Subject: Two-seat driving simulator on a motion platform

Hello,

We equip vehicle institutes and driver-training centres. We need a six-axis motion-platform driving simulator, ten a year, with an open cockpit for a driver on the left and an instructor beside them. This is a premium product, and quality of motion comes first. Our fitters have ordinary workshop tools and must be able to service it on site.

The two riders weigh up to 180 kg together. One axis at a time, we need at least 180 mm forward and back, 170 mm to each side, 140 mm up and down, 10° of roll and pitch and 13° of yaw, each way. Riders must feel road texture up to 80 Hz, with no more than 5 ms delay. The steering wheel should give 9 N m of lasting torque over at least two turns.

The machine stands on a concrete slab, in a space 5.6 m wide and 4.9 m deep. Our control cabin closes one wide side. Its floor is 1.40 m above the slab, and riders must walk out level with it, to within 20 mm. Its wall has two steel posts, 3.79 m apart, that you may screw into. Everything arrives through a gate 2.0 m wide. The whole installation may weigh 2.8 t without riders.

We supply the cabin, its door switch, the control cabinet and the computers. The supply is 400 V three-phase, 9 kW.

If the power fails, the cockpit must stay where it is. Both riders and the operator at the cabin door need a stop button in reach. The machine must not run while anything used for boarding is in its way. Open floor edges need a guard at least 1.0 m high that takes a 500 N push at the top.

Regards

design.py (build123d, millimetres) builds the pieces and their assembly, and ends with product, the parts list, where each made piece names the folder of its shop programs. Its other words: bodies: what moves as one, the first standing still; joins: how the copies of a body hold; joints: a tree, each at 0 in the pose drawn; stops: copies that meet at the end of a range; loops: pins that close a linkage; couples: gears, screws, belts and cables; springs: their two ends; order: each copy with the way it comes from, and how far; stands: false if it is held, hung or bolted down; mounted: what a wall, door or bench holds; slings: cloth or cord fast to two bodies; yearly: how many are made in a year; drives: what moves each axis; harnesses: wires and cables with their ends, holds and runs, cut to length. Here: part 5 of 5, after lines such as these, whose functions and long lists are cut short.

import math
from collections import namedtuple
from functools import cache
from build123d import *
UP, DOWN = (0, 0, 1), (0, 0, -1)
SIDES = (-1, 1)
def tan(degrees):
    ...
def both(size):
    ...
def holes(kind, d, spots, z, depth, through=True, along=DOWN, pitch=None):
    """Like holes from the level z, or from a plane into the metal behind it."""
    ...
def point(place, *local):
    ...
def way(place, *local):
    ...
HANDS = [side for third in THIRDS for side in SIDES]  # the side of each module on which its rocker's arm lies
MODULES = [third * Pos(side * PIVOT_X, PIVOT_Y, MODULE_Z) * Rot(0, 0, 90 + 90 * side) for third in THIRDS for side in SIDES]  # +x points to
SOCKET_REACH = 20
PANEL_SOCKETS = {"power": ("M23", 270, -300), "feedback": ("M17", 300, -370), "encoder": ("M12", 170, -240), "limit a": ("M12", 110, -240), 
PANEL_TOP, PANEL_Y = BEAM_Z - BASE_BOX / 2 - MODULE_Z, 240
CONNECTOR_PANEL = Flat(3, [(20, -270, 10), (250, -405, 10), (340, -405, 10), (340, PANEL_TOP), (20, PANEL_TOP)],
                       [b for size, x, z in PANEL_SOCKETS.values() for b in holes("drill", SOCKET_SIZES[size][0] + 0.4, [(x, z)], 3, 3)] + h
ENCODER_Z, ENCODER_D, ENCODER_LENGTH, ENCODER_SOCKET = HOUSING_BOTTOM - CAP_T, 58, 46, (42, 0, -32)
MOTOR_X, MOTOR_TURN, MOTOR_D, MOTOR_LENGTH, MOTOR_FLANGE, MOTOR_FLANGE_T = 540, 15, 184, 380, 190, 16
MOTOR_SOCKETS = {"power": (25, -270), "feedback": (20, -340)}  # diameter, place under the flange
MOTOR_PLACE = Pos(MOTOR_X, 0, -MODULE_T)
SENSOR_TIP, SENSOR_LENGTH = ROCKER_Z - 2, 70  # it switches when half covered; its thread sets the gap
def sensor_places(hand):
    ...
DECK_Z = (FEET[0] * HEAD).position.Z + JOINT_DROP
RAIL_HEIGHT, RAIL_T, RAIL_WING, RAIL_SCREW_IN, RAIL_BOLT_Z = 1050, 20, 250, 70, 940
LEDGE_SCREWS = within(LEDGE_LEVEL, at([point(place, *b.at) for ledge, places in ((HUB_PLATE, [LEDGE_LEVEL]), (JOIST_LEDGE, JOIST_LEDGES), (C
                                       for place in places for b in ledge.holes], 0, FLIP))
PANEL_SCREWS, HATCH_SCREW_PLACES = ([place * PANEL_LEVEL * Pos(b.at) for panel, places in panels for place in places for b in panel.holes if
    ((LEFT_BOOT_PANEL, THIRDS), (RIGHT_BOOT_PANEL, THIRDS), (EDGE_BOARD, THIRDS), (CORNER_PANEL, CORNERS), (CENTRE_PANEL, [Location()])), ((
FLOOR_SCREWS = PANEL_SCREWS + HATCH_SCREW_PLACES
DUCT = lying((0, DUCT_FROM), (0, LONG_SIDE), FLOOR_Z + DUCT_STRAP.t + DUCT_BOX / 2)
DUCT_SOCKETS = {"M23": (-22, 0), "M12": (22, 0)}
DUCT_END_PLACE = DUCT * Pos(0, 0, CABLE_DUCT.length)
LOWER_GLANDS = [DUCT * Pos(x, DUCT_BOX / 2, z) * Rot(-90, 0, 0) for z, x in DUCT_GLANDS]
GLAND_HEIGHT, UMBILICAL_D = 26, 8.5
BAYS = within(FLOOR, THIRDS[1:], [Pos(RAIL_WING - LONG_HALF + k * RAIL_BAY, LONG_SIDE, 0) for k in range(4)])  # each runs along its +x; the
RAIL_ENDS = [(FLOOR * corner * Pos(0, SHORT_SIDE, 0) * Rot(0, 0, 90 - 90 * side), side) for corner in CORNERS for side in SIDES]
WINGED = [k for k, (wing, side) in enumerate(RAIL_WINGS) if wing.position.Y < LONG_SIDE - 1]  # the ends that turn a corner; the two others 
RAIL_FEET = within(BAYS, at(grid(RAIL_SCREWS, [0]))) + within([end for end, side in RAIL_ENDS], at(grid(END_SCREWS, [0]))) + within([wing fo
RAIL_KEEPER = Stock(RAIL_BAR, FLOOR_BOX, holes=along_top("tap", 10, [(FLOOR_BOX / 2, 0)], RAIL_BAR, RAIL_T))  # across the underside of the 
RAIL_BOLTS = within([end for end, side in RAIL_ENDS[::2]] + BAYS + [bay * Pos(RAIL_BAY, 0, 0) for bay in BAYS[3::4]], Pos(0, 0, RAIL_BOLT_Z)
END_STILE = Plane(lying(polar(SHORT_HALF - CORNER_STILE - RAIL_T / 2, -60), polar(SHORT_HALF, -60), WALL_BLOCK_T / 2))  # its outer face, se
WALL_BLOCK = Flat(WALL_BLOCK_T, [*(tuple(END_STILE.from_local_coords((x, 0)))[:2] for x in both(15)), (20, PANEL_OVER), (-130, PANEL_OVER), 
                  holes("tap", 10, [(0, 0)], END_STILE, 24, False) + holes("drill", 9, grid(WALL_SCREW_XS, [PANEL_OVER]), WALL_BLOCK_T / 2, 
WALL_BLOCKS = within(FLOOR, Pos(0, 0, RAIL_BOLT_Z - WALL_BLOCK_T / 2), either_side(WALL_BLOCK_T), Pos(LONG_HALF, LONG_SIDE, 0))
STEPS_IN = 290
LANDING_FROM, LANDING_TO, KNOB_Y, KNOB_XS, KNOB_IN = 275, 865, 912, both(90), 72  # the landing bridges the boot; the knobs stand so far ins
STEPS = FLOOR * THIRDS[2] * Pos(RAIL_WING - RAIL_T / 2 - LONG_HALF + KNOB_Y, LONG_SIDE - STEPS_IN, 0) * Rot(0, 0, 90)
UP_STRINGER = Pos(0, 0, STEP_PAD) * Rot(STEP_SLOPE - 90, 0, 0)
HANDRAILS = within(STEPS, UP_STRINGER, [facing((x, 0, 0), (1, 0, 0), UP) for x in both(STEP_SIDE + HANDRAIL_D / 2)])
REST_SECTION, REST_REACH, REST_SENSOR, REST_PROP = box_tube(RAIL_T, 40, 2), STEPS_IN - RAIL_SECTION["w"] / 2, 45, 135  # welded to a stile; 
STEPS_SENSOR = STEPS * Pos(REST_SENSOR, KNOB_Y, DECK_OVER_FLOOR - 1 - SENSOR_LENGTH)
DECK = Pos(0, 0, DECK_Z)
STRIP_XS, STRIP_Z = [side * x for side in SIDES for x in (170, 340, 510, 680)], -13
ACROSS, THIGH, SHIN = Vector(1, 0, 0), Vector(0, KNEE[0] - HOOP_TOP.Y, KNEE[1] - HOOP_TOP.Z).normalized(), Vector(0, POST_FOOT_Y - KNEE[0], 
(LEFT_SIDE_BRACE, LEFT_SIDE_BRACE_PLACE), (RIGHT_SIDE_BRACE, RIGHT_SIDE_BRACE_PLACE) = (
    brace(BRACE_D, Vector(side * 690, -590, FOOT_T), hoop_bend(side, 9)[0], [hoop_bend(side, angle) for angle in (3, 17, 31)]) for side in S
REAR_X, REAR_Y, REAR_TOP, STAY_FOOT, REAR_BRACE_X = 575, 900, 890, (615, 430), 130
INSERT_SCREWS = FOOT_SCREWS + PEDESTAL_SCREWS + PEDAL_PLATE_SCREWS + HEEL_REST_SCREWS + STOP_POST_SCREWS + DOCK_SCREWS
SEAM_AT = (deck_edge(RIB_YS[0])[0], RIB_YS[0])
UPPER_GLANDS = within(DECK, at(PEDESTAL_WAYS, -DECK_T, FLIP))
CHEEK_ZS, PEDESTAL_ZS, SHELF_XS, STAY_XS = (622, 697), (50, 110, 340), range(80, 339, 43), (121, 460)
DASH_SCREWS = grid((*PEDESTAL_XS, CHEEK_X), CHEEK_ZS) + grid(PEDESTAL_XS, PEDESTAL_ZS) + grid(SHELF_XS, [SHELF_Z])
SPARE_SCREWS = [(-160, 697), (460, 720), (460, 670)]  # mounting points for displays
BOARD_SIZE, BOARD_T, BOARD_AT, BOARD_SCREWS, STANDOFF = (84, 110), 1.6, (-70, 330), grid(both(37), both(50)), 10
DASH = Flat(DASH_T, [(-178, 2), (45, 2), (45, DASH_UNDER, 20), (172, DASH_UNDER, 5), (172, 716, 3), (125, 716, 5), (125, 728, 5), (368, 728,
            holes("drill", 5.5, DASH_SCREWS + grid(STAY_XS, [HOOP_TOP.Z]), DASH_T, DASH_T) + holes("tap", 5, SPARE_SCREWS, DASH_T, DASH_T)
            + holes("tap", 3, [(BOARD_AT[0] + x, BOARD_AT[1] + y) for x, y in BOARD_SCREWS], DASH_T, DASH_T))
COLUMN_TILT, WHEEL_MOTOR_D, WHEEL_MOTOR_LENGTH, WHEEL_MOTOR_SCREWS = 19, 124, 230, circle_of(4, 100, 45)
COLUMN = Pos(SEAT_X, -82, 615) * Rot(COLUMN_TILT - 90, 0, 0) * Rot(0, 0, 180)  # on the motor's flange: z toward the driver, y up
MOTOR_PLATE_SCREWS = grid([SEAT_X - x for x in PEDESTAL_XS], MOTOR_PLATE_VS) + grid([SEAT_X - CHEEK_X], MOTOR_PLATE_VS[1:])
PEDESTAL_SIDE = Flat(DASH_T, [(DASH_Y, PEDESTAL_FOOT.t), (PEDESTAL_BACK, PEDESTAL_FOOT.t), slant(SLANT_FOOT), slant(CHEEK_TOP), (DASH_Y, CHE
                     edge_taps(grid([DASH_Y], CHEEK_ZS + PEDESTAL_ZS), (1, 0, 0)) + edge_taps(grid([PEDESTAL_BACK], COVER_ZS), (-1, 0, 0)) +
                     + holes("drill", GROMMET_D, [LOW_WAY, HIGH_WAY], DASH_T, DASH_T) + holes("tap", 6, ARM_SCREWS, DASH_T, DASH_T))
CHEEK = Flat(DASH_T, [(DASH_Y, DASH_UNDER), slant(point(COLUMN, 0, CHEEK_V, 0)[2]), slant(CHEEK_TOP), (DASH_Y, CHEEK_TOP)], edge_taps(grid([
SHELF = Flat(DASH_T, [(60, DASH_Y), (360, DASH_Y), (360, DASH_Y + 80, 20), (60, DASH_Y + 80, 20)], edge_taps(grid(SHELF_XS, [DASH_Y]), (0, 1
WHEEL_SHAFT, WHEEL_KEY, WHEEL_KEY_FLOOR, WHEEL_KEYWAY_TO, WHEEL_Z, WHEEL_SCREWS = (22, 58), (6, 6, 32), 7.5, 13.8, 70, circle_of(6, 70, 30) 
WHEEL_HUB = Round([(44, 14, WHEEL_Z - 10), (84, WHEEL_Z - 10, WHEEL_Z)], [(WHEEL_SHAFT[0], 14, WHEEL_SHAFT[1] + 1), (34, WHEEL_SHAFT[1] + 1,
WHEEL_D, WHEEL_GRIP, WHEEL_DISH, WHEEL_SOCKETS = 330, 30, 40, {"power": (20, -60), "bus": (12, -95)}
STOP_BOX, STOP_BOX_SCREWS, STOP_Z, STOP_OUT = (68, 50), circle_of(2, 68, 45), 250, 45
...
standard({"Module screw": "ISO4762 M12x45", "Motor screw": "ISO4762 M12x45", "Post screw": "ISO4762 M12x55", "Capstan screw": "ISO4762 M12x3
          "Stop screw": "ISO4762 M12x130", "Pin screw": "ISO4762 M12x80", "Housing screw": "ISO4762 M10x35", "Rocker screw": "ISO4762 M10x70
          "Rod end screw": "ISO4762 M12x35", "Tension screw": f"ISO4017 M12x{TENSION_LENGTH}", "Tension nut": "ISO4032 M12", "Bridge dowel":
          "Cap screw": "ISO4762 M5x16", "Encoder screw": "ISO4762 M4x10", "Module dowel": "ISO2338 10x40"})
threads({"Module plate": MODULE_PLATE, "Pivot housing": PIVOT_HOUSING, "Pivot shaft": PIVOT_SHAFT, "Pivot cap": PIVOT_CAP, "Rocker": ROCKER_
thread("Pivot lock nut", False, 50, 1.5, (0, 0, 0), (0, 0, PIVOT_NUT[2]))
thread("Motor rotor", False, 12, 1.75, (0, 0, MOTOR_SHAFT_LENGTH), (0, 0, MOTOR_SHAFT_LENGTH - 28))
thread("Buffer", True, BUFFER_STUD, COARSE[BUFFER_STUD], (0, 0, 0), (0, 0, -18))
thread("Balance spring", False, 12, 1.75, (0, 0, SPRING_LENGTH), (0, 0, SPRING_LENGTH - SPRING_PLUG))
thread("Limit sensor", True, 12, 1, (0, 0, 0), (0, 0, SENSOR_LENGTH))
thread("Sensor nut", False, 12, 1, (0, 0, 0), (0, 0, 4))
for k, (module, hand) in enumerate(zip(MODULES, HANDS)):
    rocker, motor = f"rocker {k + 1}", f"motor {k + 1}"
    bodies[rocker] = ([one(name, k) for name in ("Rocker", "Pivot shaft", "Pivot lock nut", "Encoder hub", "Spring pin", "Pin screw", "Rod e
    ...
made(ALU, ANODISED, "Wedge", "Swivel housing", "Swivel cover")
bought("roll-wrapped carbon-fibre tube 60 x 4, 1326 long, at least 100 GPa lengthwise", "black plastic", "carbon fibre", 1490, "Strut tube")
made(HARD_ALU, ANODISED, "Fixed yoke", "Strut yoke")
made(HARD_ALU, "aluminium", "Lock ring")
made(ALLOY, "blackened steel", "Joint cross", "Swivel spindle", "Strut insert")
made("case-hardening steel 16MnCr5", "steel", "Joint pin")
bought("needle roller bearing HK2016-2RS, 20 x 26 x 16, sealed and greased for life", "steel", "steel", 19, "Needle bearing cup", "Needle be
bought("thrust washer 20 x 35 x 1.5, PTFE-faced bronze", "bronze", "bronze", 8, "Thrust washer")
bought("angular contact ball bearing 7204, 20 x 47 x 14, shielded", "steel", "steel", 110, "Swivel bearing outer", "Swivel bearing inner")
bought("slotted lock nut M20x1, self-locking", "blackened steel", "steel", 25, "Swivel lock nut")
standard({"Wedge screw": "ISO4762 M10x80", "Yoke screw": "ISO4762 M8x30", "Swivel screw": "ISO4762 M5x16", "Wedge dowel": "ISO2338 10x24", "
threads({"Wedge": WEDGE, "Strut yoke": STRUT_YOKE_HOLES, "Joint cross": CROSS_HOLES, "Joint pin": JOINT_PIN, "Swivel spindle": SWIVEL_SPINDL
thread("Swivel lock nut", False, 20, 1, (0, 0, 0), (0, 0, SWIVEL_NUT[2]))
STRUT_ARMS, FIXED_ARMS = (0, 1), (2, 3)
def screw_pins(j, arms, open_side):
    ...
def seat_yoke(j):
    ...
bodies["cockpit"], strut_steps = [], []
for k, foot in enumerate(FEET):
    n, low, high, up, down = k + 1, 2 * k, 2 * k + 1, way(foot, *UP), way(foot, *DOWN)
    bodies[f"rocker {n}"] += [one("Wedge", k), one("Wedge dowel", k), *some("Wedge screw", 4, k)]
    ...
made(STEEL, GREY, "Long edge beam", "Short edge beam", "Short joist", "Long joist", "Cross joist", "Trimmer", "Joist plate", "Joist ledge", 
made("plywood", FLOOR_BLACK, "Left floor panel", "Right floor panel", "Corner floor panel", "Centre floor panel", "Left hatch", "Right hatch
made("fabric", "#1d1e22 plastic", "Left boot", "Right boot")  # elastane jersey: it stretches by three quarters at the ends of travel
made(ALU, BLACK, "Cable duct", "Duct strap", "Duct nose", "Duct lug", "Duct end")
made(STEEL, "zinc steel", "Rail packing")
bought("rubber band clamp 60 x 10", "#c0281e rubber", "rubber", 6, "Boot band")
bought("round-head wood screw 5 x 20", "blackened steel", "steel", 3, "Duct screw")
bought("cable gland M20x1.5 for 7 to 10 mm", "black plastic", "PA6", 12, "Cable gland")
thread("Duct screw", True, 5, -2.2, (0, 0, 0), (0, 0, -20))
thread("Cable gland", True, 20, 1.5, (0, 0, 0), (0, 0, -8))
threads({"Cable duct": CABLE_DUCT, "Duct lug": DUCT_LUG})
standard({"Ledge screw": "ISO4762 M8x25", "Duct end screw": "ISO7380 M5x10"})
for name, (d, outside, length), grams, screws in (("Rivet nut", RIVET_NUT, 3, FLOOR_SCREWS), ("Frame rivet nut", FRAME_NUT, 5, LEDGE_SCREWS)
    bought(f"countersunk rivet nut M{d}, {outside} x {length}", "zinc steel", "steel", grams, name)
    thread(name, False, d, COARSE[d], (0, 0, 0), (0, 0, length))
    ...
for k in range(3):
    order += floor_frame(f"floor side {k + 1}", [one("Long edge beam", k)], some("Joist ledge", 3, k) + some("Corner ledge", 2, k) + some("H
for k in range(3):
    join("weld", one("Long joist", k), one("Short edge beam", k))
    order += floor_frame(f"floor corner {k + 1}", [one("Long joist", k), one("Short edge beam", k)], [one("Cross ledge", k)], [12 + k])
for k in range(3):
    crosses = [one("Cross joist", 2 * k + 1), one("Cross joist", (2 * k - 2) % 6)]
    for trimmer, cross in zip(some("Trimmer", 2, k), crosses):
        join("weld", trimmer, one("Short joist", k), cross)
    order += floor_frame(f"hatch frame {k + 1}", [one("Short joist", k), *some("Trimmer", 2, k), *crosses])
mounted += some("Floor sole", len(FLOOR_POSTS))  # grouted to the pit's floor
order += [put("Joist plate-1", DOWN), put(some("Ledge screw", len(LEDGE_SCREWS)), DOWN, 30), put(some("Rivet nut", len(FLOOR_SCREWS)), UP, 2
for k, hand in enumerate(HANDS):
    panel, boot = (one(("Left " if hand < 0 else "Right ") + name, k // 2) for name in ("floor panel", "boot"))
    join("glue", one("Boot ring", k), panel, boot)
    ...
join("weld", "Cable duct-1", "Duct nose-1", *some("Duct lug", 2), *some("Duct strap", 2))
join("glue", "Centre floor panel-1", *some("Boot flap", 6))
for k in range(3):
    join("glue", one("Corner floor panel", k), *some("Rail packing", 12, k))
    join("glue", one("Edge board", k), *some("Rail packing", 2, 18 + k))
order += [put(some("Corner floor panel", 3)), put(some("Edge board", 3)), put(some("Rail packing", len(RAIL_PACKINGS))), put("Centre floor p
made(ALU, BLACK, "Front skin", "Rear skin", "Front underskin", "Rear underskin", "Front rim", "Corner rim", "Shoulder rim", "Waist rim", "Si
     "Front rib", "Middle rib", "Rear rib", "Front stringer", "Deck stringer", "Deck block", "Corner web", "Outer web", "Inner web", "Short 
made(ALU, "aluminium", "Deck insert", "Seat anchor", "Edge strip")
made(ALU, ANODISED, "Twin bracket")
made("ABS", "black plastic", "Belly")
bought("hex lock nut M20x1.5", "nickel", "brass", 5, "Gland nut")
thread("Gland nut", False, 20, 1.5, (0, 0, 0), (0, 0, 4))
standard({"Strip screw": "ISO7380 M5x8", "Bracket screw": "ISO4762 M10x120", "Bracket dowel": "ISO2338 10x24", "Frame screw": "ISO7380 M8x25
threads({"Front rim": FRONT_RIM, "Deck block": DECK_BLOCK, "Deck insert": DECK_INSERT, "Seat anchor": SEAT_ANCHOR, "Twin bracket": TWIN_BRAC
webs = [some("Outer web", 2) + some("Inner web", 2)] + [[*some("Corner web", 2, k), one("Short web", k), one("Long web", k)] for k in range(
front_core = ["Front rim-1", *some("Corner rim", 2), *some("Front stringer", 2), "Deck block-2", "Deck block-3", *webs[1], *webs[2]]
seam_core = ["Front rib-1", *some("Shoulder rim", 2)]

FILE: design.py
rear_core = [*some("Waist rim", 2), *some("Side rim", 2), "Rear rim-1", "Middle rib-1", "Rear rib-1", *some("Deck stringer", 4), "Deck block-1", *webs[0]]
frame_steps = [put(names, UP, 100) for names in (some("Front stringer", 2) + some("Deck stringer", 2), "Middle rib-1", some("Deck stringer", 2, 1), "Rear rib-1", "Front rim-1")]
for k, (rim, rib) in enumerate((("Rear rim-1", "Rear rib-1"), ("Corner rim-1", "Front rib-1"), ("Corner rim-2", "Front rib-1"))):
    join("weld", one("Deck block", k), *webs[k])
    join("weld", rim, *webs[k][:2])
    join("weld", rib, *webs[k][2:])
    frame_steps += [group(f"block {k + 1}", one("Deck block", k), put(webs[k], UP, 100)), put(f"@block {k + 1}", UP, 100), put(rim, UP, 100)]
for k in range(2):
    for chain in (["Front rim-1", *(one(name + " rim", k) for name in ("Corner", "Shoulder", "Waist", "Side")), "Rear rim-1"],
                  ["Front rim-1", one("Front stringer", k), "Front rib-1", one("Deck stringer", k), "Middle rib-1", one("Deck stringer", k + 2), "Rear rib-1"]):
        for pair in zip(chain, chain[1:]):
            join("weld", *pair)
    for rib, rim in (("Front rib-1", "Shoulder rim"), ("Middle rib-1", "Waist rim"), ("Rear rib-1", "Side rim")):
        join("weld", rib, one(rim, k))
        frame_steps.append(put(one(rim, k), UP, 100))
for half, core, ahead in (("Front", front_core, True), ("Rear", rear_core, False)):
    for skin in ("skin", "underskin"):
        join("glue", f"{half} {skin}-1", *core, *seam_core, *(one("Deck insert", k) for k, (x, y) in enumerate(INSERT_SCREWS) if (y < SEAM_AT[1]) == ahead))
for k, rib in enumerate(("Middle rib-1", "Rear rib-1")):
    join("glue", rib, *some("Seat anchor", 8)[k::2])
steps = [put("Front underskin-1", DOWN), put("Rear underskin-1", DOWN), put(some("Cable gland", 2, 1), DOWN), put(some("Gland nut", 2), UP, 100), put(some("Deck insert", len(INSERT_SCREWS)), UP, 100),
         put("Front skin-1"), put("Rear skin-1"), put(some("Seat anchor", 8), DOWN, 100)]
join("glue", "Front underskin-1", "Belly-1")  # a bead of elastic polyurethane inside its rim, which lets the plastic grow
for k in range(3):
    join("press", one("Twin bracket", k), *some("Bracket dowel", 2, k))
    steps += [group(f"bracket {k + 1}", one("Twin bracket", k), put(some("Bracket dowel", 2, k)), *seat_yoke(4 * k + 1), *seat_yoke(4 * k + 3)), put(f"@bracket {k + 1}", DOWN), put(some("Bracket screw", 6, k), DOWN, 130)]
order += [group("deck", "Front rib-1", *frame_steps, *steps, put("Belly-1", DOWN), put("Edge strip-1", (0, -1, 0)), put(some("Strip screw", len(STRIP_XS)), (0, -1, 0))),
          put("@deck", UP, 200), *(step for k in range(6) for step in screw_pins(2 * k + 1, FIXED_ARMS, (1, 0, 0)))]
bodies["cockpit"] += [*front_core, *seam_core, *rear_core, "Front skin-1", "Rear skin-1", "Front underskin-1", "Rear underskin-1", "Belly-1", "Edge strip-1", *some("Strip screw", len(STRIP_XS)), *some("Deck insert", len(INSERT_SCREWS)),
                      *some("Seat anchor", 8), *some("Twin bracket", 3), *some("Bracket screw", 18), *some("Bracket dowel", 6), *some("Cable gland", 2, 1), *some("Gland nut", 2)]

# Railing and steps
made(STEEL, GREY, "Stile", "Top rail", "Mid rail", "Bottom rail", "End top rail", "End mid rail", "End bottom rail", "Wing top rail", "Wing bottom rail", "Railing keeper", "Step rest", "Step prop")
made(ALU, GREY, "Wall block")
made(ALU, BLACK, "Step stringer", "Step stay", "Step nose", "Step link", "Step handrail")
made(SHEET_ALU, BLACK, "Step tread", "Step landing")
bought("ladder foot for a 25 x 80 stile", "black rubber", "rubber", 70, "Stringer plug")
bought("end plug for 18 x 2 tube", "black rubber", "rubber", 3, "Handrail plug")
bought("star knob 40, M8x20 stud, DIN 6336", "black plastic", "steel", 30, "Star knob")
bought("fail-safe inductive sensor M12, 4 mm, two OSSD outputs, 24 V", "nickel", "brass", 30, "Steps sensor")
thread("Star knob", True, 8, 1.25, (0, 0, 0), (0, 0, -20))
thread("Steps sensor", True, 12, 1, (0, 0, 0), (0, 0, SENSOR_LENGTH))
standard({"Floor screw": "ISO10642 M6x35", "Railing screw": "ISO4762 M10x120", "Railing bolt": "ISO7380 M10x50", "Railing nut": "DIN1587 M10",
          "Wall block bolt": "ISO7380 M10x40", "Wall screw": "ISO4762 M8x30", "Handrail bolt": "ISO7380 M6x50", "Link bolt": "ISO7380 M6x35", "Step nut": "DIN1587 M6"})
pieces["Handrail bolt"]["finish"] = pieces["Link bolt"]["finish"] = "zinc steel"
threads({"Railing keeper": RAIL_KEEPER, "Wall block": WALL_BLOCK})
for side in SIDES:
    thread("Step rest", False, 12, 1, *((0, side * (REST_SECTION["h"] / 2 - depth), REST_REACH - REST_SENSOR) for depth in (0, REST_SECTION["wall"])))
mounted += some("Wall screw", 4)  # in the cabin's steel corner posts
for k, (end, side) in enumerate(RAIL_ENDS):
    stiles = some("Stile", 2, len(BAYS) + k)
    steps = [put(stiles), put(one("End mid rail", k), way(end, 0, 1, 0)), put(one("End top rail", k))]
    for level in ("top", "mid", "bottom"):
        join("weld", one(f"End {level} rail", k), *stiles)
    if k in WINGED:
        low, stile, high = (one(name, first + WINGED.index(k)) for name, first in (("Wing bottom rail", 0), ("Stile", 2 * len(BAYS + RAIL_ENDS)), ("Wing top rail", 0)))
        join("weld", low, one("End bottom rail", k), stile)
        join("weld", high, one("End top rail", k), stile)
        steps += [put(low), put(stile), put(high)]
    if k == WINGED[-1]:
        nuts = some("Frame rivet nut", len(LEDGE_SCREWS) + 2)[-2:]
        join("weld", "Step rest-1", stile, "Step prop-1")
        join("crimp", "Step rest-1", *nuts)
        steps += [put("Step rest-1", way(STEPS, -1, 0, 0)), put("Step prop-1", DOWN), put(nuts)]
    order += [group(f"railing corner {k + 1}", one("End bottom rail", k), *steps), put(f"@railing corner {k + 1}")]
for k, bay in enumerate(BAYS):
    for name in ("Top rail", "Mid rail", "Bottom rail"):
        join("weld", one(name, k), *some("Stile", 2, k))
    order += [group(f"railing bay {k + 1}", one("Bottom rail", k), put(some("Stile", 2, k)), put(one("Mid rail", k), way(bay, 0, 1, 0)), put(one("Top rail", k))), put(f"@railing bay {k + 1}", way(bay, 0, 1, 0), 80)]
order += [put(some("Railing screw", len(RAIL_FEET)), UP, 130), *(put(keeper, DOWN, 30) for keeper in some("Railing keeper", len(RAIL_FEET)))]
for k, bolt in enumerate(RAIL_BOLTS):
    order += [put(one("Railing bolt", k), way(bolt, *DOWN)), put(one("Railing nut", k), way(bolt, *UP), 20)]
for k, block in enumerate(WALL_BLOCKS):
    order += [put(one("Wall block", k)), put(some("Wall screw", 2, k), (0, -1, 0), 35), put(one("Wall block bolt", k), way(block * END_STILE.location, *UP), 45)]
order += [put(some("Left hatch", 3) + some("Right hatch", 3)), put(some("Floor screw", len(FLOOR_SCREWS))[len(PANEL_SCREWS):], UP, 35),  # once the keepers under the floor are on
          group("duct", "Cable duct-1", put(some("Duct strap", 2), DOWN), put("Duct nose-1", (0, -1, 0)), put(some("Duct lug", 2), (0, 1, 0))), put("@duct"), put(some("Duct screw", 4), UP, 25), put(some("Cable gland", 2))]
steps = []
for k, side in enumerate(SIDES):
    join("weld", one("Step stringer", k), *some("Step tread", 3), "Step landing-1", one("Step stay", k))
    join("weld", one("Step stay", k), "Step landing-1")
    join("press", one("Step stringer", k), *some("Stringer plug", 2, k))
    join("press", one("Step handrail", k), *some("Handrail plug", 2, k))
    out = way(STEPS, side, 0, 0)
    steps += [put([one("Step handrail", k), one("Step link", k)], out), put(some("Handrail bolt", 4, k) + some("Link bolt", 2, k), out), put(some("Step nut", 4, k) + some("Step nut", 2, 4 + k), way(STEPS, -side, 0, 0), 20),
              *(put(one("Stringer plug", j), way(STEPS * UP_STRINGER, *end)) for j, end in enumerate((DOWN, UP), 2 * k)), put(some("Handrail plug", 2, k), way(HANDRAILS[k], 0, -1, 0), 20)]
join("weld", "Step landing-1", "Step nose-1")
order += [put("Steps sensor-1", DOWN, 80), put("Sensor nut-13", DOWN),
          group("steps", "Step landing-1", put("Step nose-1", DOWN), *(put(one(name, k), way(STEPS, side, 0, 0)) for name in ("Step stringer", "Step stay") for k, side in enumerate(SIDES)),
                put(some("Step tread", 3), way(STEPS, 0, -1, 0), 150), *steps), put("@steps"), put(some("Star knob", 2))]

# Tube frames, TIG welded in a jig
made(STEEL, BLACK, "Front hoop", "Knee post", "Post thigh", "Hoop shoe", "Post shoe", "Back post", "Crossbar", "Left diagonal", "Right diagonal", "Left side brace", "Right side brace", "Left knee brace", "Right knee brace",
     "Frame plate", "Corner plate", "Hoop plate", "Rear hoop", "Rear stay", "Rear brace", "Belt tab", "Belt loop")
join("weld", "Front hoop-1", *some("Post thigh", 3), *some("Back post", 3), *some("Hoop shoe", 2))
for k in range(3):
    join("weld", one("Frame plate", k), one("Post shoe", k), one("Back post", k))
    join("weld", one("Knee post", k), one("Post shoe", k), one("Post thigh", k))
braces, steps = [], []

for k, (hand, side) in enumerate(zip(("Left", "Right"), SIDES)):
    diagonal, side_brace, knee_brace = (f"{hand} {name}-1" for name in ("diagonal", "side brace", "knee brace"))
    braces += [diagonal, side_brace, knee_brace]
    steps += [put(name, ACROSS * side - ACROSS.cross(SHIN) * tan(lean), 80) for name, lean in ((one("Crossbar", k), 0), (diagonal, 0), (one("Knee post", 2 * k), 15), (knee_brace, 0))]
    join("weld", one("Crossbar", k), one("Knee post", k), one("Knee post", k + 1), diagonal)
    join("weld", diagonal, "Front hoop-1", "Post thigh-2", one("Knee post", 2 * k))
    join("weld", one("Hoop shoe", k), one("Hoop plate", k))
    join("weld", side_brace, "Front hoop-1", one("Corner plate", k))
    join("weld", knee_brace, one("Knee post", 2 * k), one("Corner plate", k))
    join("weld", "Rear hoop-1", one("Frame plate", 3 + k), one("Rear stay", k), one("Rear brace", k))
    join("weld", one("Rear stay", k), one("Frame plate", 5 + k))
    join("weld", one("Rear brace", k), one("Frame plate", 7 + k))
    join("weld", one("Belt tab", k), "Rear hoop-1", one("Belt loop", k))
order += [group("front truss", "Knee post-2", put("Post thigh-2", -THIGH), put("Back post-2", (0, 1, 0), 80), *steps,
                put(["Post thigh-1", "Post thigh-3"], -THIGH), put(["Back post-1", "Back post-3"], (0, 1, 0), 80), put("Front hoop-1", -THIGH, 80),
                put(braces[1], way(LEFT_SIDE_BRACE_PLACE, *DOWN)), put(braces[4], way(RIGHT_SIDE_BRACE_PLACE, *DOWN)), put(some("Hoop shoe", 2) + some("Post shoe", 3), DOWN),
                put(some("Frame plate", 3) + some("Corner plate", 2) + some("Hoop plate", 2), DOWN)),
          put("@front truss"), put(some("Frame screw", 14), UP, 26),
          group("rear hoop", "Rear hoop-1", put(some("Rear stay", 2), (0, -1, 0)), put(some("Rear brace", 2), DOWN), put(some("Frame plate", 9)[3:], DOWN),
                put(some("Belt tab", 2), (0, -1, 0)), put(some("Belt loop", 2), (0, -1, 0))), put("@rear hoop"),
          *({"put": some("Frame screw", 26)[first:first + 4], "path": [[0, 0, lift], [0, aside, 0], [0, 0, REAR_TOP + 50]]} for first, lift, aside in ((14, 30, 100), (18, 30, -100), (22, 400, 150)))]
bodies["cockpit"] += ["Front hoop-1", "Rear hoop-1", *braces, *(copy for name, count in (("Knee post", 3), ("Post thigh", 3), ("Hoop shoe", 2), ("Post shoe", 3), ("Back post", 3), ("Crossbar", 2), ("Frame plate", 9), ("Corner plate", 2), ("Hoop plate", 2), ("Rear stay", 2), ("Rear brace", 2), ("Belt tab", 2), ("Belt loop", 2), ("Frame screw", 26)) for copy in some(name, count))]

# Cockpit
FORWARD, BACK, LEFT, RIGHT = (0, -1, 0), (0, 1, 0), (-1, 0, 0), (1, 0, 0)
made(ALU, BLACK, "Pedestal base", "Pedestal side")
made(ALU, ANODISED, "Dash plate", "Dash cheek", "Dash shelf", "Pedestal cover", "Steering plate", "Steering hub", "Pedal spacer", "Heel spacer")
made(ALU, "#55585e paint", "Pedal plate", "Heel plate", "Foot plate", "Heel rest")
made(ALU, "aluminium", "Pedal arm", "Spring peg", "Throttle face", "Brake face")
made(STEEL, BLACK, "Narrow saddle", "Wide saddle", "Dash stay", "Side arm", "Side arm plate", "Side arm brace")
made(STEEL, "zinc steel", "Pedal bracket")
made("phosphor bronze", "bronze", "Pedal bush")
made("spring steel", "blackened steel", "Throttle spring")
made("spring steel", "#d9731e paint", "Brake spring")
made(SHEET_ALU, BLACK, "Seat riser", "Riser bulkhead", "Stop post")
made("hardened shaft steel", "steel", "Pedal pin")
made("FR4", "green plastic", "Cockpit board")
for name, finish, grams in (("Steering stator", BLACK, 7500), ("Steering rotor", "steel", 3500)):
    bought("direct-drive steering servo motor 48 V with built-in drive and 22-bit encoder, 10 N m, 25 N m peak", finish, "steel", grams, name)
for name, grams in (("Pedal sensor", 12), ("Pedal sensor magnet", 3)):
    bought("Hall angle sensor 5 V with magnet hub", "black plastic", "PBT-GF30", grams, name)
for part, finish, grams in (("box", "yellow plastic", 150), ("button", "red plastic", 25)):
    bought("emergency stop switch in a box, rear cable entry, 2 NC, 24 V", finish, "PC", grams, f"Emergency stop {part}")
    bought("emergency stop switch in a wall box, bottom cable entry, 2 NC, 24 V", finish, "PC", grams, f"Operator stop {part}")
mounted.append("Operator stop box-1")  # on the cabin's wall, beside its door
bought("steering wheel 330 mm, 6 x 70 flange", "#26272b plastic", "aluminium", 1200, "Steering wheel")
SEAT_PARTS = {"Seat": 8000, "Seat cushion": 5500, "Seat back": 8000, "Seat quilt": 200, "Headrest": 1100, "Lap belt": 300}
for name, grams in SEAT_PARTS.items():
    bought("reclining sport seat with headrest, runners and lap belt", BLACK if name in ("Seat", "Lap belt") else "#3b3d46 plastic", {"Seat": "steel", "Lap belt": "fabric"}.get(name, "upholstery"), grams, name)
REEL = "inertia-reel shoulder belt, webbing 48 wide, on a clamp plate"
bought(REEL, BLACK, "steel", 650, "Belt reel")
bought(REEL, "#2c2d33 plastic", "fabric", 160, "Left shoulder belt", "Right shoulder belt")
for k, belt in enumerate(("Left shoulder belt-1", "Right shoulder belt-1")):
    join("sew", belt, one("Lap belt", k))  # its tongue latches in the lap belt's buckle
bought("two-channel pedal signal amplifier 5 V in an extruded case", ANODISED, "aluminium", 1100, "Pedal amplifier")
bought("three-axis accelerometer 5 V, analogue", ANODISED, "aluminium", 200, "Accelerometer")
bought("U-bolt M8 for 45 tube", "zinc steel", "steel", 65, "U-bolt")
bought("parallel key DIN 6885 B 6 x 6 x 32", "steel", "steel", 9, "Steering key")
bought("shaft end washer 8.4 x 32 x 2.5", "zinc steel", "steel", 14, "Hub washer")
bought("brass pillar M3 x 10, male and female", "brass", "brass", 2, "Standoff")
bought("open grommet 24 in 28 for a 10 wall", "black rubber", "rubber", 4, "Grommet")
standard({**dict.fromkeys(("Pedestal screw", "Steering motor screw", "Hub screw", "Riser screw", "Stop post screw"), "ISO7380 M8x25"), "Seat screw": "ISO7380 M8x20", "Pedal bracket screw": "ISO7380 M8x16",
          **dict.fromkeys(("Dash screw", "Steering plate screw", "Amplifier screw"), "ISO7380 M5x20"), "Cover screw": "ISO7380 M5x10", "Face screw": "ISO7380 M5x10",
          "Steering wheel screw": "ISO4762 M5x16", "Board screw": "ISO4762 M3x8", "Pedal sensor screw": "ISO4762 M3x8", "Pedal plate screw": "ISO4762 M8x65", "Peg screw": "ISO4762 M8x55",
          "Blanking screw": "ISO7380 M5x10", "Pedal set screw": "ISO4026 M5x10", "U-bolt nut": "ISO4032 M8", "Stop box screw": "ISO7380 M5x12", "Side arm screw": "ISO7380 M6x16", "Heel rest screw": "ISO10642 M8x90"})
pieces["Dash screw"]["finish"] = "zinc steel"
threads({"Pedestal side": PEDESTAL_SIDE, "Dash plate": DASH, "Dash cheek": CHEEK, "Dash shelf": SHELF, "Steering hub": WHEEL_HUB, "Dash stay": DASH_STAY, "Pedal plate": PEDAL_PLATE, "Pedal bracket": PEDAL_BRACKET, "Pedal arm": PEDAL_ARM,
         "Steering stator": holes("tap", 8, WHEEL_MOTOR_SCREWS, 0, 18), "Steering rotor": holes("tap", 8, [(0, 0)], WHEEL_SHAFT[1], 24), "Standoff": holes("tap", 3, [(0, 0)], 0, 7.5),
         "Emergency stop box": holes("tap", 5, STOP_BOX_SCREWS, 0, 12, along=UP), "Pedal amplifier": holes("tap", 5, PEDAL_BOX_SCREWS, 0, 12, along=UP), "Seat": holes("tap", 8, SEAT_SCREWS, RISER_HEIGHT, 19, along=UP)})
thread("Standoff", True, 3, 0.5, (0, 0, -STANDOFF), (0, 0, -STANDOFF - 6))
for y in both(U_BOLT_HALF):
    thread("U-bolt", True, 8, 1.25, (0, y, 20), (0, y, U_BOLT_LEG))
join("weld", "Pedestal base-1", *some("Pedestal side", 2))
join("weld", "Side arm-1", "Wide saddle-1", "Side arm plate-1", "Side arm brace-1")
join("weld", "Side arm brace-1", "Wide saddle-2")
for k in range(4):
    join("weld", one("Seat riser", k), *some("Riser bulkhead", 2, k // 2))
join("glue", "Front skin-1", "Heel plate-1", "Foot plate-1")
join("glue", "Rear skin-1", "Heel plate-1", "Foot plate-1", "Accelerometer-1")
to_driver, to_nose = way(COLUMN, *UP), way(COLUMN, *DOWN)
bodies["steering"] = ["Steering rotor-1", "Steering key-1", "Steering hub-1", "Hub washer-1", "Hub screw-1", "Steering wheel-1", *some("Steering wheel screw", 6)]
hinge("steering", "cockpit", "steering", DECK * COLUMN, range=[-450, 450])
drives.append({"joint": "steering", "by": ["Steering stator-1", "Steering rotor-1"], "rated": 10, "peak": 25, "speed": 1200})
pedal_steps = []
for k, (name, pedal) in enumerate(zip(("Throttle", "Brake"), PEDALS)):
    joint = name.lower() + " pedal"
    bodies[joint] = [f"{name} face-1", *some("Face screw", 2, k), *(one(part, k) for part in ("Pedal arm", "Pedal pin", "Pedal set screw", "Pedal sensor magnet"))]
    hinge(joint, "cockpit", joint, pedal, RIGHT, range=[0, PEDAL_SWING])
    stops += [{"joint": joint, "at": angle, "between": [one("Pedal arm", k), one(part, k)]} for angle, part in ((0, "Pedal bracket"), (PEDAL_SWING, "Peg screw"))]
    springs.append({"copy": f"{name} spring-1", "from": ["cockpit", point(pedal, 0, PEDAL_TOE, PEDAL_FLOOR)], "to": [joint, point(pedal, 0, PEDAL_TOE, PEDAL_SEAT_Z)]})
    join("press", one("Pedal bracket", k), *some("Pedal bush", 2, k))
    join("glue", one("Pedal pin", k), one("Pedal sensor magnet", k))
    join("weld", one("Narrow saddle", k), one("Dash stay", k))
    pedal_steps = [group(f"{joint} bracket", one("Pedal bracket", k), *({"put": [one("Pedal bush", 2 * k + j)], "path": [[-6 * side, 0, 0], [0, 0, 60]]} for j, side in enumerate(SIDES))), put(f"@{joint} bracket"),
                   put(one("Spring peg", k)), put([one("Peg screw", k), one("Pedal bracket screw", k)]), put(f"{name} spring-1"), put(one("Pedal arm", k), UP, 80), put(one("Pedal pin", k), LEFT, 80), put(one("Pedal set screw", k), BACK, 40),
                   put([one("Pedal sensor", k), one("Pedal sensor magnet", k)], LEFT, 20), put(some("Pedal sensor screw", 2, k), LEFT, 20), put(f"{name} face-1", BACK), put(some("Face screw", 2, k), BACK)] + pedal_steps
dash_screws = some("Dash screw", len(DASH_SCREWS) + len(STAY_XS))
steps = [group("pedals", "Pedal plate-1", *pedal_steps, put("Pedal amplifier-1"), put(some("Amplifier screw", 2), DOWN)),
         put(some("Pedal spacer", 4)), {"put": ["@pedals"], "path": [[0, 0, 10], [0, 500, 0], [0, 0, 900]]}, put(some("Pedal plate screw", 4), UP, 70), put(["Heel plate-1", "Foot plate-1", "Accelerometer-1"]),
         group("pedestal", "Pedestal base-1", put(some("Pedestal side", 2)), put("Grommet-1", LEFT, 30), put(["Grommet-2", "Grommet-3"], RIGHT, 30)),
         put("@pedestal"), {"put": some("Pedestal screw", 4), "path": [[0, 0, 30], [0, 300, 0], [0, 0, 1000]]},
         put("Dash plate-1", UP, 800), put(["Dash cheek-1", "Dash shelf-1"], BACK), put(dash_screws[:-2] + some("Blanking screw", len(SPARE_SCREWS)), FORWARD, 25),
         *(step for k in range(2) for step in (group(f"dash stay {k + 1}", one("Narrow saddle", k), put(one("Dash stay", k), BACK)), put(f"@dash stay {k + 1}", DOWN, 80))), put(dash_screws[-2:], BACK, 25),
         put(some("Standoff", 4), BACK, 170), put("Cockpit board-1", BACK, 170), put(some("Board screw", 4), BACK, 170),
         group("side arm", "Side arm-1", put("Wide saddle-1", FORWARD), put("Side arm plate-1", RIGHT), put("Side arm brace-1", way(GRAB_BRACE_PLACE, *DOWN)), put("Wide saddle-2", way(GRAB_FROM, *DOWN))),
         put("@side arm", BACK), put(some("Side arm screw", 2), LEFT, 20),
         put("Stop post-1"), {"put": some("Stop post screw", 2), "path": [[0, 0, 30], [0, -80, 0], [0, 0, 1000]]}, put(["Emergency stop box-1", "Emergency stop button-1"]),
         {"put": some("Stop box screw", 2), "path": [[0, 0, -20], [0, -100, 0], [0, 0, 1000]]},
         group("steering", "Steering plate-1", put(["Steering stator-1", "Steering rotor-1"], to_nose, 80), put(some("Steering motor screw", 4), to_driver), put("Steering key-1", way(COLUMN, *RIGHT), 20),
               *(put(name, to_driver) for name in ("Steering hub-1", "Hub washer-1", "Hub screw-1"))), put("@steering", to_driver, 300), put(some("Steering plate screw", len(MOTOR_PLATE_SCREWS)), to_driver),
         *({"put": names, "path": [[0, 0, lift], [0, 450, 0], [0, 0, 1000]]} for names, lift in ((some("Heel spacer", 4), 80), (["Heel rest-1"], 20), (some("Heel rest screw", 4), 150))),
         *(step for k in range(2) for step in (group(f"risers {k + 1}", one("Seat riser", 2 * k), put(some("Riser bulkhead", 2, k), RIGHT), put(one("Seat riser", 2 * k + 1), RIGHT)), put(f"@risers {k + 1}"))),
         put(some("Riser screw", 8), UP, 30), *(put([one(name, k) for name in SEAT_PARTS], UP, 900) for k in range(2)), put(some("Seat screw", 8), DOWN, 25),
         put("Belt reel-1", LEFT), put("Belt reel-2", RIGHT), put(some("Narrow saddle", 2, 1), BACK),
         *(step for k, bolt in enumerate(U_BOLTS) for step in (put(one("U-bolt", k), way(bolt, *DOWN), 70), put(some("U-bolt nut", 2, k), way(bolt, *UP), 20))),
         {"put": ["Left shoulder belt-1", "Right shoulder belt-1"], "in_place": "threaded"},
         put("Steering wheel-1", to_driver), put(some("Steering wheel screw", 6), to_driver), put("Pedestal cover-1", BACK, 20), put(some("Cover screw", 6), BACK, 15)]


def put_in(steps):
    return [name for step in steps for name in (put_in(step["steps"]) if "group" in step else step["put"]) if name[0] != "@"]


bodies["cockpit"] += [name for name in put_in(steps) if not any(name in members for members in bodies.values())]
order += [*steps, group("duct end", "Duct end-1", put(["Steering socket-1", "Signal socket-19"], FORWARD), put(["Power socket nut-7", "Signal socket nut-19"], BACK)), put("@duct end", BACK, 25), put(some("Duct end screw", 4), BACK, 15),
          put(["Operator stop box-1", "Operator stop button-1"], FORWARD)]

# Wiring. The cabinet is left out: its cables end at the connector panels and at the duct's end.
#   400 V, 3 phases, 16 A: six servo drives on one DC link, 4 A each and 12 A peak; "Motor power" also carries each drive's brake output, 24 V, 1.5 A
#   5 V, 0.3 A from each drive: the motor's encoder and thermistor by "Motor feedback", the rocker's encoder by "Rocker encoder"
#   24 V, 15 A from the cabinet, each branch with its own fuse: the brakes (2 A each), the limit sensors ("Limit", to each drive's end-of-travel inputs; 0.5 A a pair),
#   the steps' sensor (0.5 A), and the cockpit board by "Cockpit signals" (2 A)
#   48 V, 8 A and 20 A peak from the cabinet (fused 12 A): the steering motor's built-in drive by "Steering power"; it takes its orders by "Steering bus"
#   5 V, 1 A from the cockpit board: the pedal amplifier with its two sensors ("Pedals") and the accelerometer, on five analogue inputs
#   The cabinet's safety controller takes the torque off all seven drives and lets the brakes fall. Its inputs have two channels each: the riders' button ("Stop button", "Cockpit signals"),
#   the operator's ("Operator stop"), the sensor under the parked steps ("Steps parked"), and the switch of the cabin's door, which is the only way in and belongs to the cabin
COLOURS = ("white", "brown", "green", "yellow", "grey", "pink", "blue", "red")  # DIN 47100
SENSOR_COLOURS, SENSOR_PINS = ("brown", "blue", "black", "white"), (1, 3, 4, 2)  # IEC 60947-5-2
LIMIT_COLOURS, LIMIT_PINS = ("brown", "blue", "white"), (1, 3, 2)  # a normally closed output is on pin 2
CAN_PINS = (4, 5, 3)  # CiA 303-1 on M12: high, low, ground
ENCODER_NETS = ("0V", "+5V", "CLOCK+", "CLOCK-", "DATA+", "DATA-")


def plug(on, by, place, mouth, out, **words):
    return {"on": on, "by": by, "at": point(place, *mouth), "out": way(place, *out), **words}


def board_plug(reference):
    return {"board": "Cockpit board-1", "ref": reference, "fitted_in_place": reference == "J1"}


def cable(name, after, kind, start, via, end, nets, amps=0.1, holds=None, colours=COLOURS, pins=range(1, 9), end_pins=None, **words):
    """One cable between two ends, pin to like pin unless the far end has an order of its own."""
    cores = [[net, str(pin), str(end_pin), colour, amps[k] if isinstance(amps, tuple) else amps] for k, (net, pin, end_pin, colour) in enumerate(zip(nets, pins, end_pins or pins, colours))]
    harnesses.append({"name": name, "after": after, "ends": {"a": start, "b": end}, "holds": holds or {}, "runs": [["a", *via, "b"]], "cables": [{"kind": kind, "from": "a", "to": "b", "cores": cores, **words}]})


def on_deck(*spots):
    return [point(DECK, *spot) for spot in spots]


def taped(on, spot, along):
    return {"by": "tape", "on": on, "at": point(DECK, *spot), "along": list(along)}


for k, (module, hand) in enumerate(zip(MODULES, HANDS)):
    n, after, motor = k + 1, one("Balance spring", k), one("Motor stator", k)
    sockets = {role: plug(copy, f"{size} {pins}", module, (x, -hand * (PANEL_Y - CONNECTOR_PANEL.t / 2 - SOCKET_REACH), z), (0, hand, 0), keyed="by coloured rings")
               for (role, (size, x, z)), copy, pins in zip(PANEL_SOCKETS.items(), [one("Power socket", k), one("Feedback socket", k), *some("Signal socket", 3, k)], (8, 12, 8, 4, 4))}
    power, feedback = (plug(motor, by, module * MOTOR_PLACE, (-MOTOR_D / 2 - SOCKET_REACH, 0, z), LEFT) for by, (d, z) in zip(("M23 8", "M17 12"), MOTOR_SOCKETS.values()))
    cable(f"Motor power {n}", after, "6x1.5 screened cable 600 V", sockets["power"], [210], power, [f"U{n}", "PE", f"W{n}", f"V{n}", f"BRAKE{n}+", f"BRAKE{n}-"], (4, 0, 4, 4, 1.5, 1.5),
          colours=("brown", "green-yellow", "grey", "black", "red", "white"))
    cable(f"Motor feedback {n}", after, "8x0.25 screened cable, twisted pairs", sockets["feedback"], [210], feedback, [f"M{n}_{net}" for net in (*ENCODER_NETS, "PTC+", "PTC-")])
    cable(f"Rocker encoder {n}", after, "6x0.25 screened cable, twisted pairs", sockets["encoder"], [255], plug(one("Rocker encoder", k), "M12 8", module * Pos(0, 0, ENCODER_Z), ENCODER_SOCKET, RIGHT), [f"R{n}_{net}" for net in ENCODER_NETS])
    for j, (role, place, length) in enumerate(zip(("limit a", "limit b"), sensor_places(hand), (300, 345)), 2 * k):
        cable(f"Limit {j + 1}", after, "3x0.25 cable", sockets[role], [length], plug(one("Limit sensor", j), "M12 4", module * place, (0, 0, SENSOR_TIP - SENSOR_LENGTH), DOWN),
              ("+24V", "GND", f"LIMIT{j + 1}"), 0.02, colours=LIMIT_COLOURS, pins=LIMIT_PINS)

WIRED = "Steering plate screw-1"


def glands(low, high):
    return {name: {"by": one("Cable gland", k), "at": point((LOWER_GLANDS + UPPER_GLANDS)[k], 0, 0, GLAND_HEIGHT / 2), "along": list(UP)} for name, k in (("floor", low), ("deck", high))}


def duct_socket(copy, size, pins):
    return plug(copy, f"{size} {pins}", DUCT_END_PLACE, (*DUCT_SOCKETS[size], -SOCKET_REACH), DOWN, fitted_in_place=True)


def in_duct(size):
    return [point(DUCT, DUCT_SOCKETS[size][0], up, along) for up, along in ((-38, 1150), (-38, 650), (-38, 160), (-15, 105))]


def wheel_socket(role, by):
    return plug("Steering stator-1", by, DECK * COLUMN, (WHEEL_MOTOR_D / 2 + 16, 0, WHEEL_SOCKETS[role][1]), RIGHT, fitted_in_place=role == "power")


def amplifier_socket(k):
    return plug("Pedal amplifier-1", "M12 4", PEDAL_BOX_PLACE, (PEDAL_BOX_SOCKETS[k][0], -PEDAL_BOX[1] / 2 - 12, PEDAL_BOX_SOCKETS[k][1]), FORWARD, keyed="by coloured rings")


cable("Steering power", WIRED, "3x2.5 robot cable", duct_socket("Steering socket-1", "M23", 6), [1357, *in_duct("M23"), "floor", 1000, "deck", 890, *on_deck((-60, -85, 200), (-80, -85, 370), (-55, -140, 468), (-10, -146, 480), (25, -146, 484))],
      wheel_socket("power", "M17 4"), ("+48V", "PE", "GND"), (8, 0, 8), glands(0, 3), ("brown", "green-yellow", "blue"), pins=(1, 3, 2), end_pins=(1, 2, 3), d=UMBILICAL_D)  # earth is the third contact of a 6-pin M23
cable("Cockpit signals", WIRED, "8x0.34 screened robot cable, twisted pairs", duct_socket("Signal socket-19", "M12", 8), [1380, *in_duct("M12"), "floor", 1000, "deck", 450], board_plug("J1"), BOARD_PLUGS["J1"][1], 0.2, glands(1, 2), d=UMBILICAL_D)
for harness in harnesses[-2:]:
    run = harness["runs"][0]
    harness["runs"] = [{"via": run[:run.index("floor") + 1], "in": "Cable duct-1", "dressed": True}, run[run.index("floor"):]]

cable("Stop button", WIRED, "4x0.25 cable", board_plug("J2"), [610, *on_deck((-42, -128, 260), (-52, -128, 95), (-10, -129, 43), (45, -115, 30), (55, -45, 8)), "deck", 310, *on_deck((2, 130, 20), (0, 165, 90))],
      plug("Emergency stop box-1", "lead", RIDERS_STOP, (0, 0, 0), DOWN), STOP_NETS, holds={"deck": taped("Rear skin-1", (15, 45, 2.8), (-0.3, 0.95, 0))})
cable("Operator stop", "Operator stop box-1", "4x0.75 cable", plug("Operator stop box-1", "lead", OPERATOR_STOP, (0, -STOP_BOX[0] / 2, 12), FORWARD), [1155, point(OPERATOR_STOP, 0, -1000, 12)],
      {"by": "open", "at": point(OPERATOR_STOP, 0, -1100, -100), "out": list(FORWARD)}, [f"WALL_{net}" for net in STOP_NETS])  # down the wall, and through it
cable("Steps parked", "Sensor nut-13", "4x0.25 cable", plug("Steps sensor-1", "M12 4", STEPS_SENSOR, (0, 0, 0), DOWN), [290, "high", 420, "low", 160],
      {"by": "open", "at": point(STEPS, STEPS_IN + 90, KNOB_Y + 25, 35), "out": way(STEPS, *LEFT)}, ("+24V", "GND", "PARKED_A", "PARKED_B"), 0.02,
      {name: {"by": "tape", "on": one("Stile", 2 * len(BAYS + RAIL_ENDS) + 3), "at": point(STEPS, STEPS_IN - 10, KNOB_Y + RAIL_T / 2 + 2.6, z), "along": list(DOWN)} for name, z in (("high", 540), ("low", 120))}, SENSOR_COLOURS, SENSOR_PINS)
cable("Steering bus", WIRED, "3x0.25 screened cable", board_plug("J3"), [430, *on_deck((-70, -135, 415), (-55, -154, 474), (-10, -155, 480), (25, -156, 483))], wheel_socket("bus", "M12 5"), BOARD_PLUGS["J3"][1], end_pins=CAN_PINS)
cable("Pedals", WIRED, "4x0.25 screened cable", board_plug("J4"), [580, *on_deck((-45, -145, 240), (-58, -150, 90), (-10, -140, 45), (60, -145, 30), (118, -195, 6)), "deck", 655, *on_deck((340, -640, 5), (374, -745, 12), (376, -778, 42))],
      amplifier_socket(2), BOARD_PLUGS["J4"][1], holds={"deck": taped("Front skin-1", (140, -290, 3), (0.3, -0.95, 0))}, end_pins=SENSOR_PINS)
cable("Accelerometer", WIRED, "5x0.25 screened cable", board_plug("J5"), [630, *on_deck((-95, -145, 240), (-82, -150, 90), (-130, -135, 45), (-185, -115, 28), (-200, 0, 6)), "deck", 385, *on_deck((-520, 66, 4), (-552, 130, 8))],
      plug("Accelerometer-1", "M12 5", ACCELEROMETER_PLACE, (ACCELEROMETER[0] / 2 + 12, 0, ACCELEROMETER[2] / 2), RIGHT), BOARD_PLUGS["J5"][1], holds={"deck": taped("Rear skin-1", (-300, 62, 3.2), LEFT)}, end_pins=(*SENSOR_PINS, 5))
for k, (name, socket, first, hold, second, lead) in enumerate((("Throttle", 1, [175, *on_deck((74, -480, 66), (104, -518, 60))], (120, -555), 450, [(185, -680, 50), (255, -785, 70), (335, -790, 92)]), ("Brake", 0, [155], (200, -555), 325, [(245, -720, 49), (295, -765, 58)]))):
    cable(f"{name} sensor", WIRED, "3x0.25 cable", plug(one("Pedal sensor", k), "lead", PEDALS[k] * SENSOR_PLACE, (13, 0, 11), RIGHT), [*first, "plate", second, *on_deck(*lead)], amplifier_socket(socket),
          ("+5V", "GND", f"{name.upper()}_HALL"), 0.02, {"plate": taped("Pedal plate-1", (*hold, PEDAL_PLATE_Z + 2.4), (0.3, -0.95, 0))}, colours=SENSOR_COLOURS, pins=SENSOR_PINS)

more["show"] = [{"move": {**rocker_angles(**pose), "steering": wheel, "throttle pedal": throttle, "brake pedal": brake}, "seconds": seconds} for pose, wheel, throttle, brake, seconds in (
    ({"surge": 110, "pitch": -6}, 0, 15, 0, 1.0), ({"sway": 50, "roll": -4, "yaw": 8}, 230, 8, 0, 1.1), ({"sway": -50, "roll": 4, "yaw": -8}, -230, 8, 0, 1.4),
    ({"heave": 120}, 0, 12, 0, 0.9), ({"heave": -120}, 0, 12, 0, 0.8), ({"surge": -110, "pitch": 6}, 0, 0, 15, 1.0), ({}, 0, 0, 0, 0.8))]
more["tools"] = [{"on": "Rear skin-1", "at": [0, 250, DECK_Z], "payload_kg": 180}]
more["carries"] = [{"on": [seat], "newtons": 900} for seat in some("Seat", 2)]
more["tolerances"] = {"together": [["Module plate", "Module pad"], ["Module plate", "Bridge pier"], ["Bridge", "Bridge pier"]]}  # dowel holes that are reamed through both at assembly
more["spec"] = {"grams": 2120000, "volts": 400, "watts": 9000}

product = {
    "name": "Six-axis motion platform driving simulator",
    "yearly": 10,
    "pieces": pieces, "bodies": bodies, "joins": joins, "joints": joints, "stops": stops, "loops": loops, "couples": couples,
    "springs": springs, "slings": slings, "drives": drives, "harnesses": harnesses, "order": order,
    "stands": False, "mounted": mounted,
    **more,
}
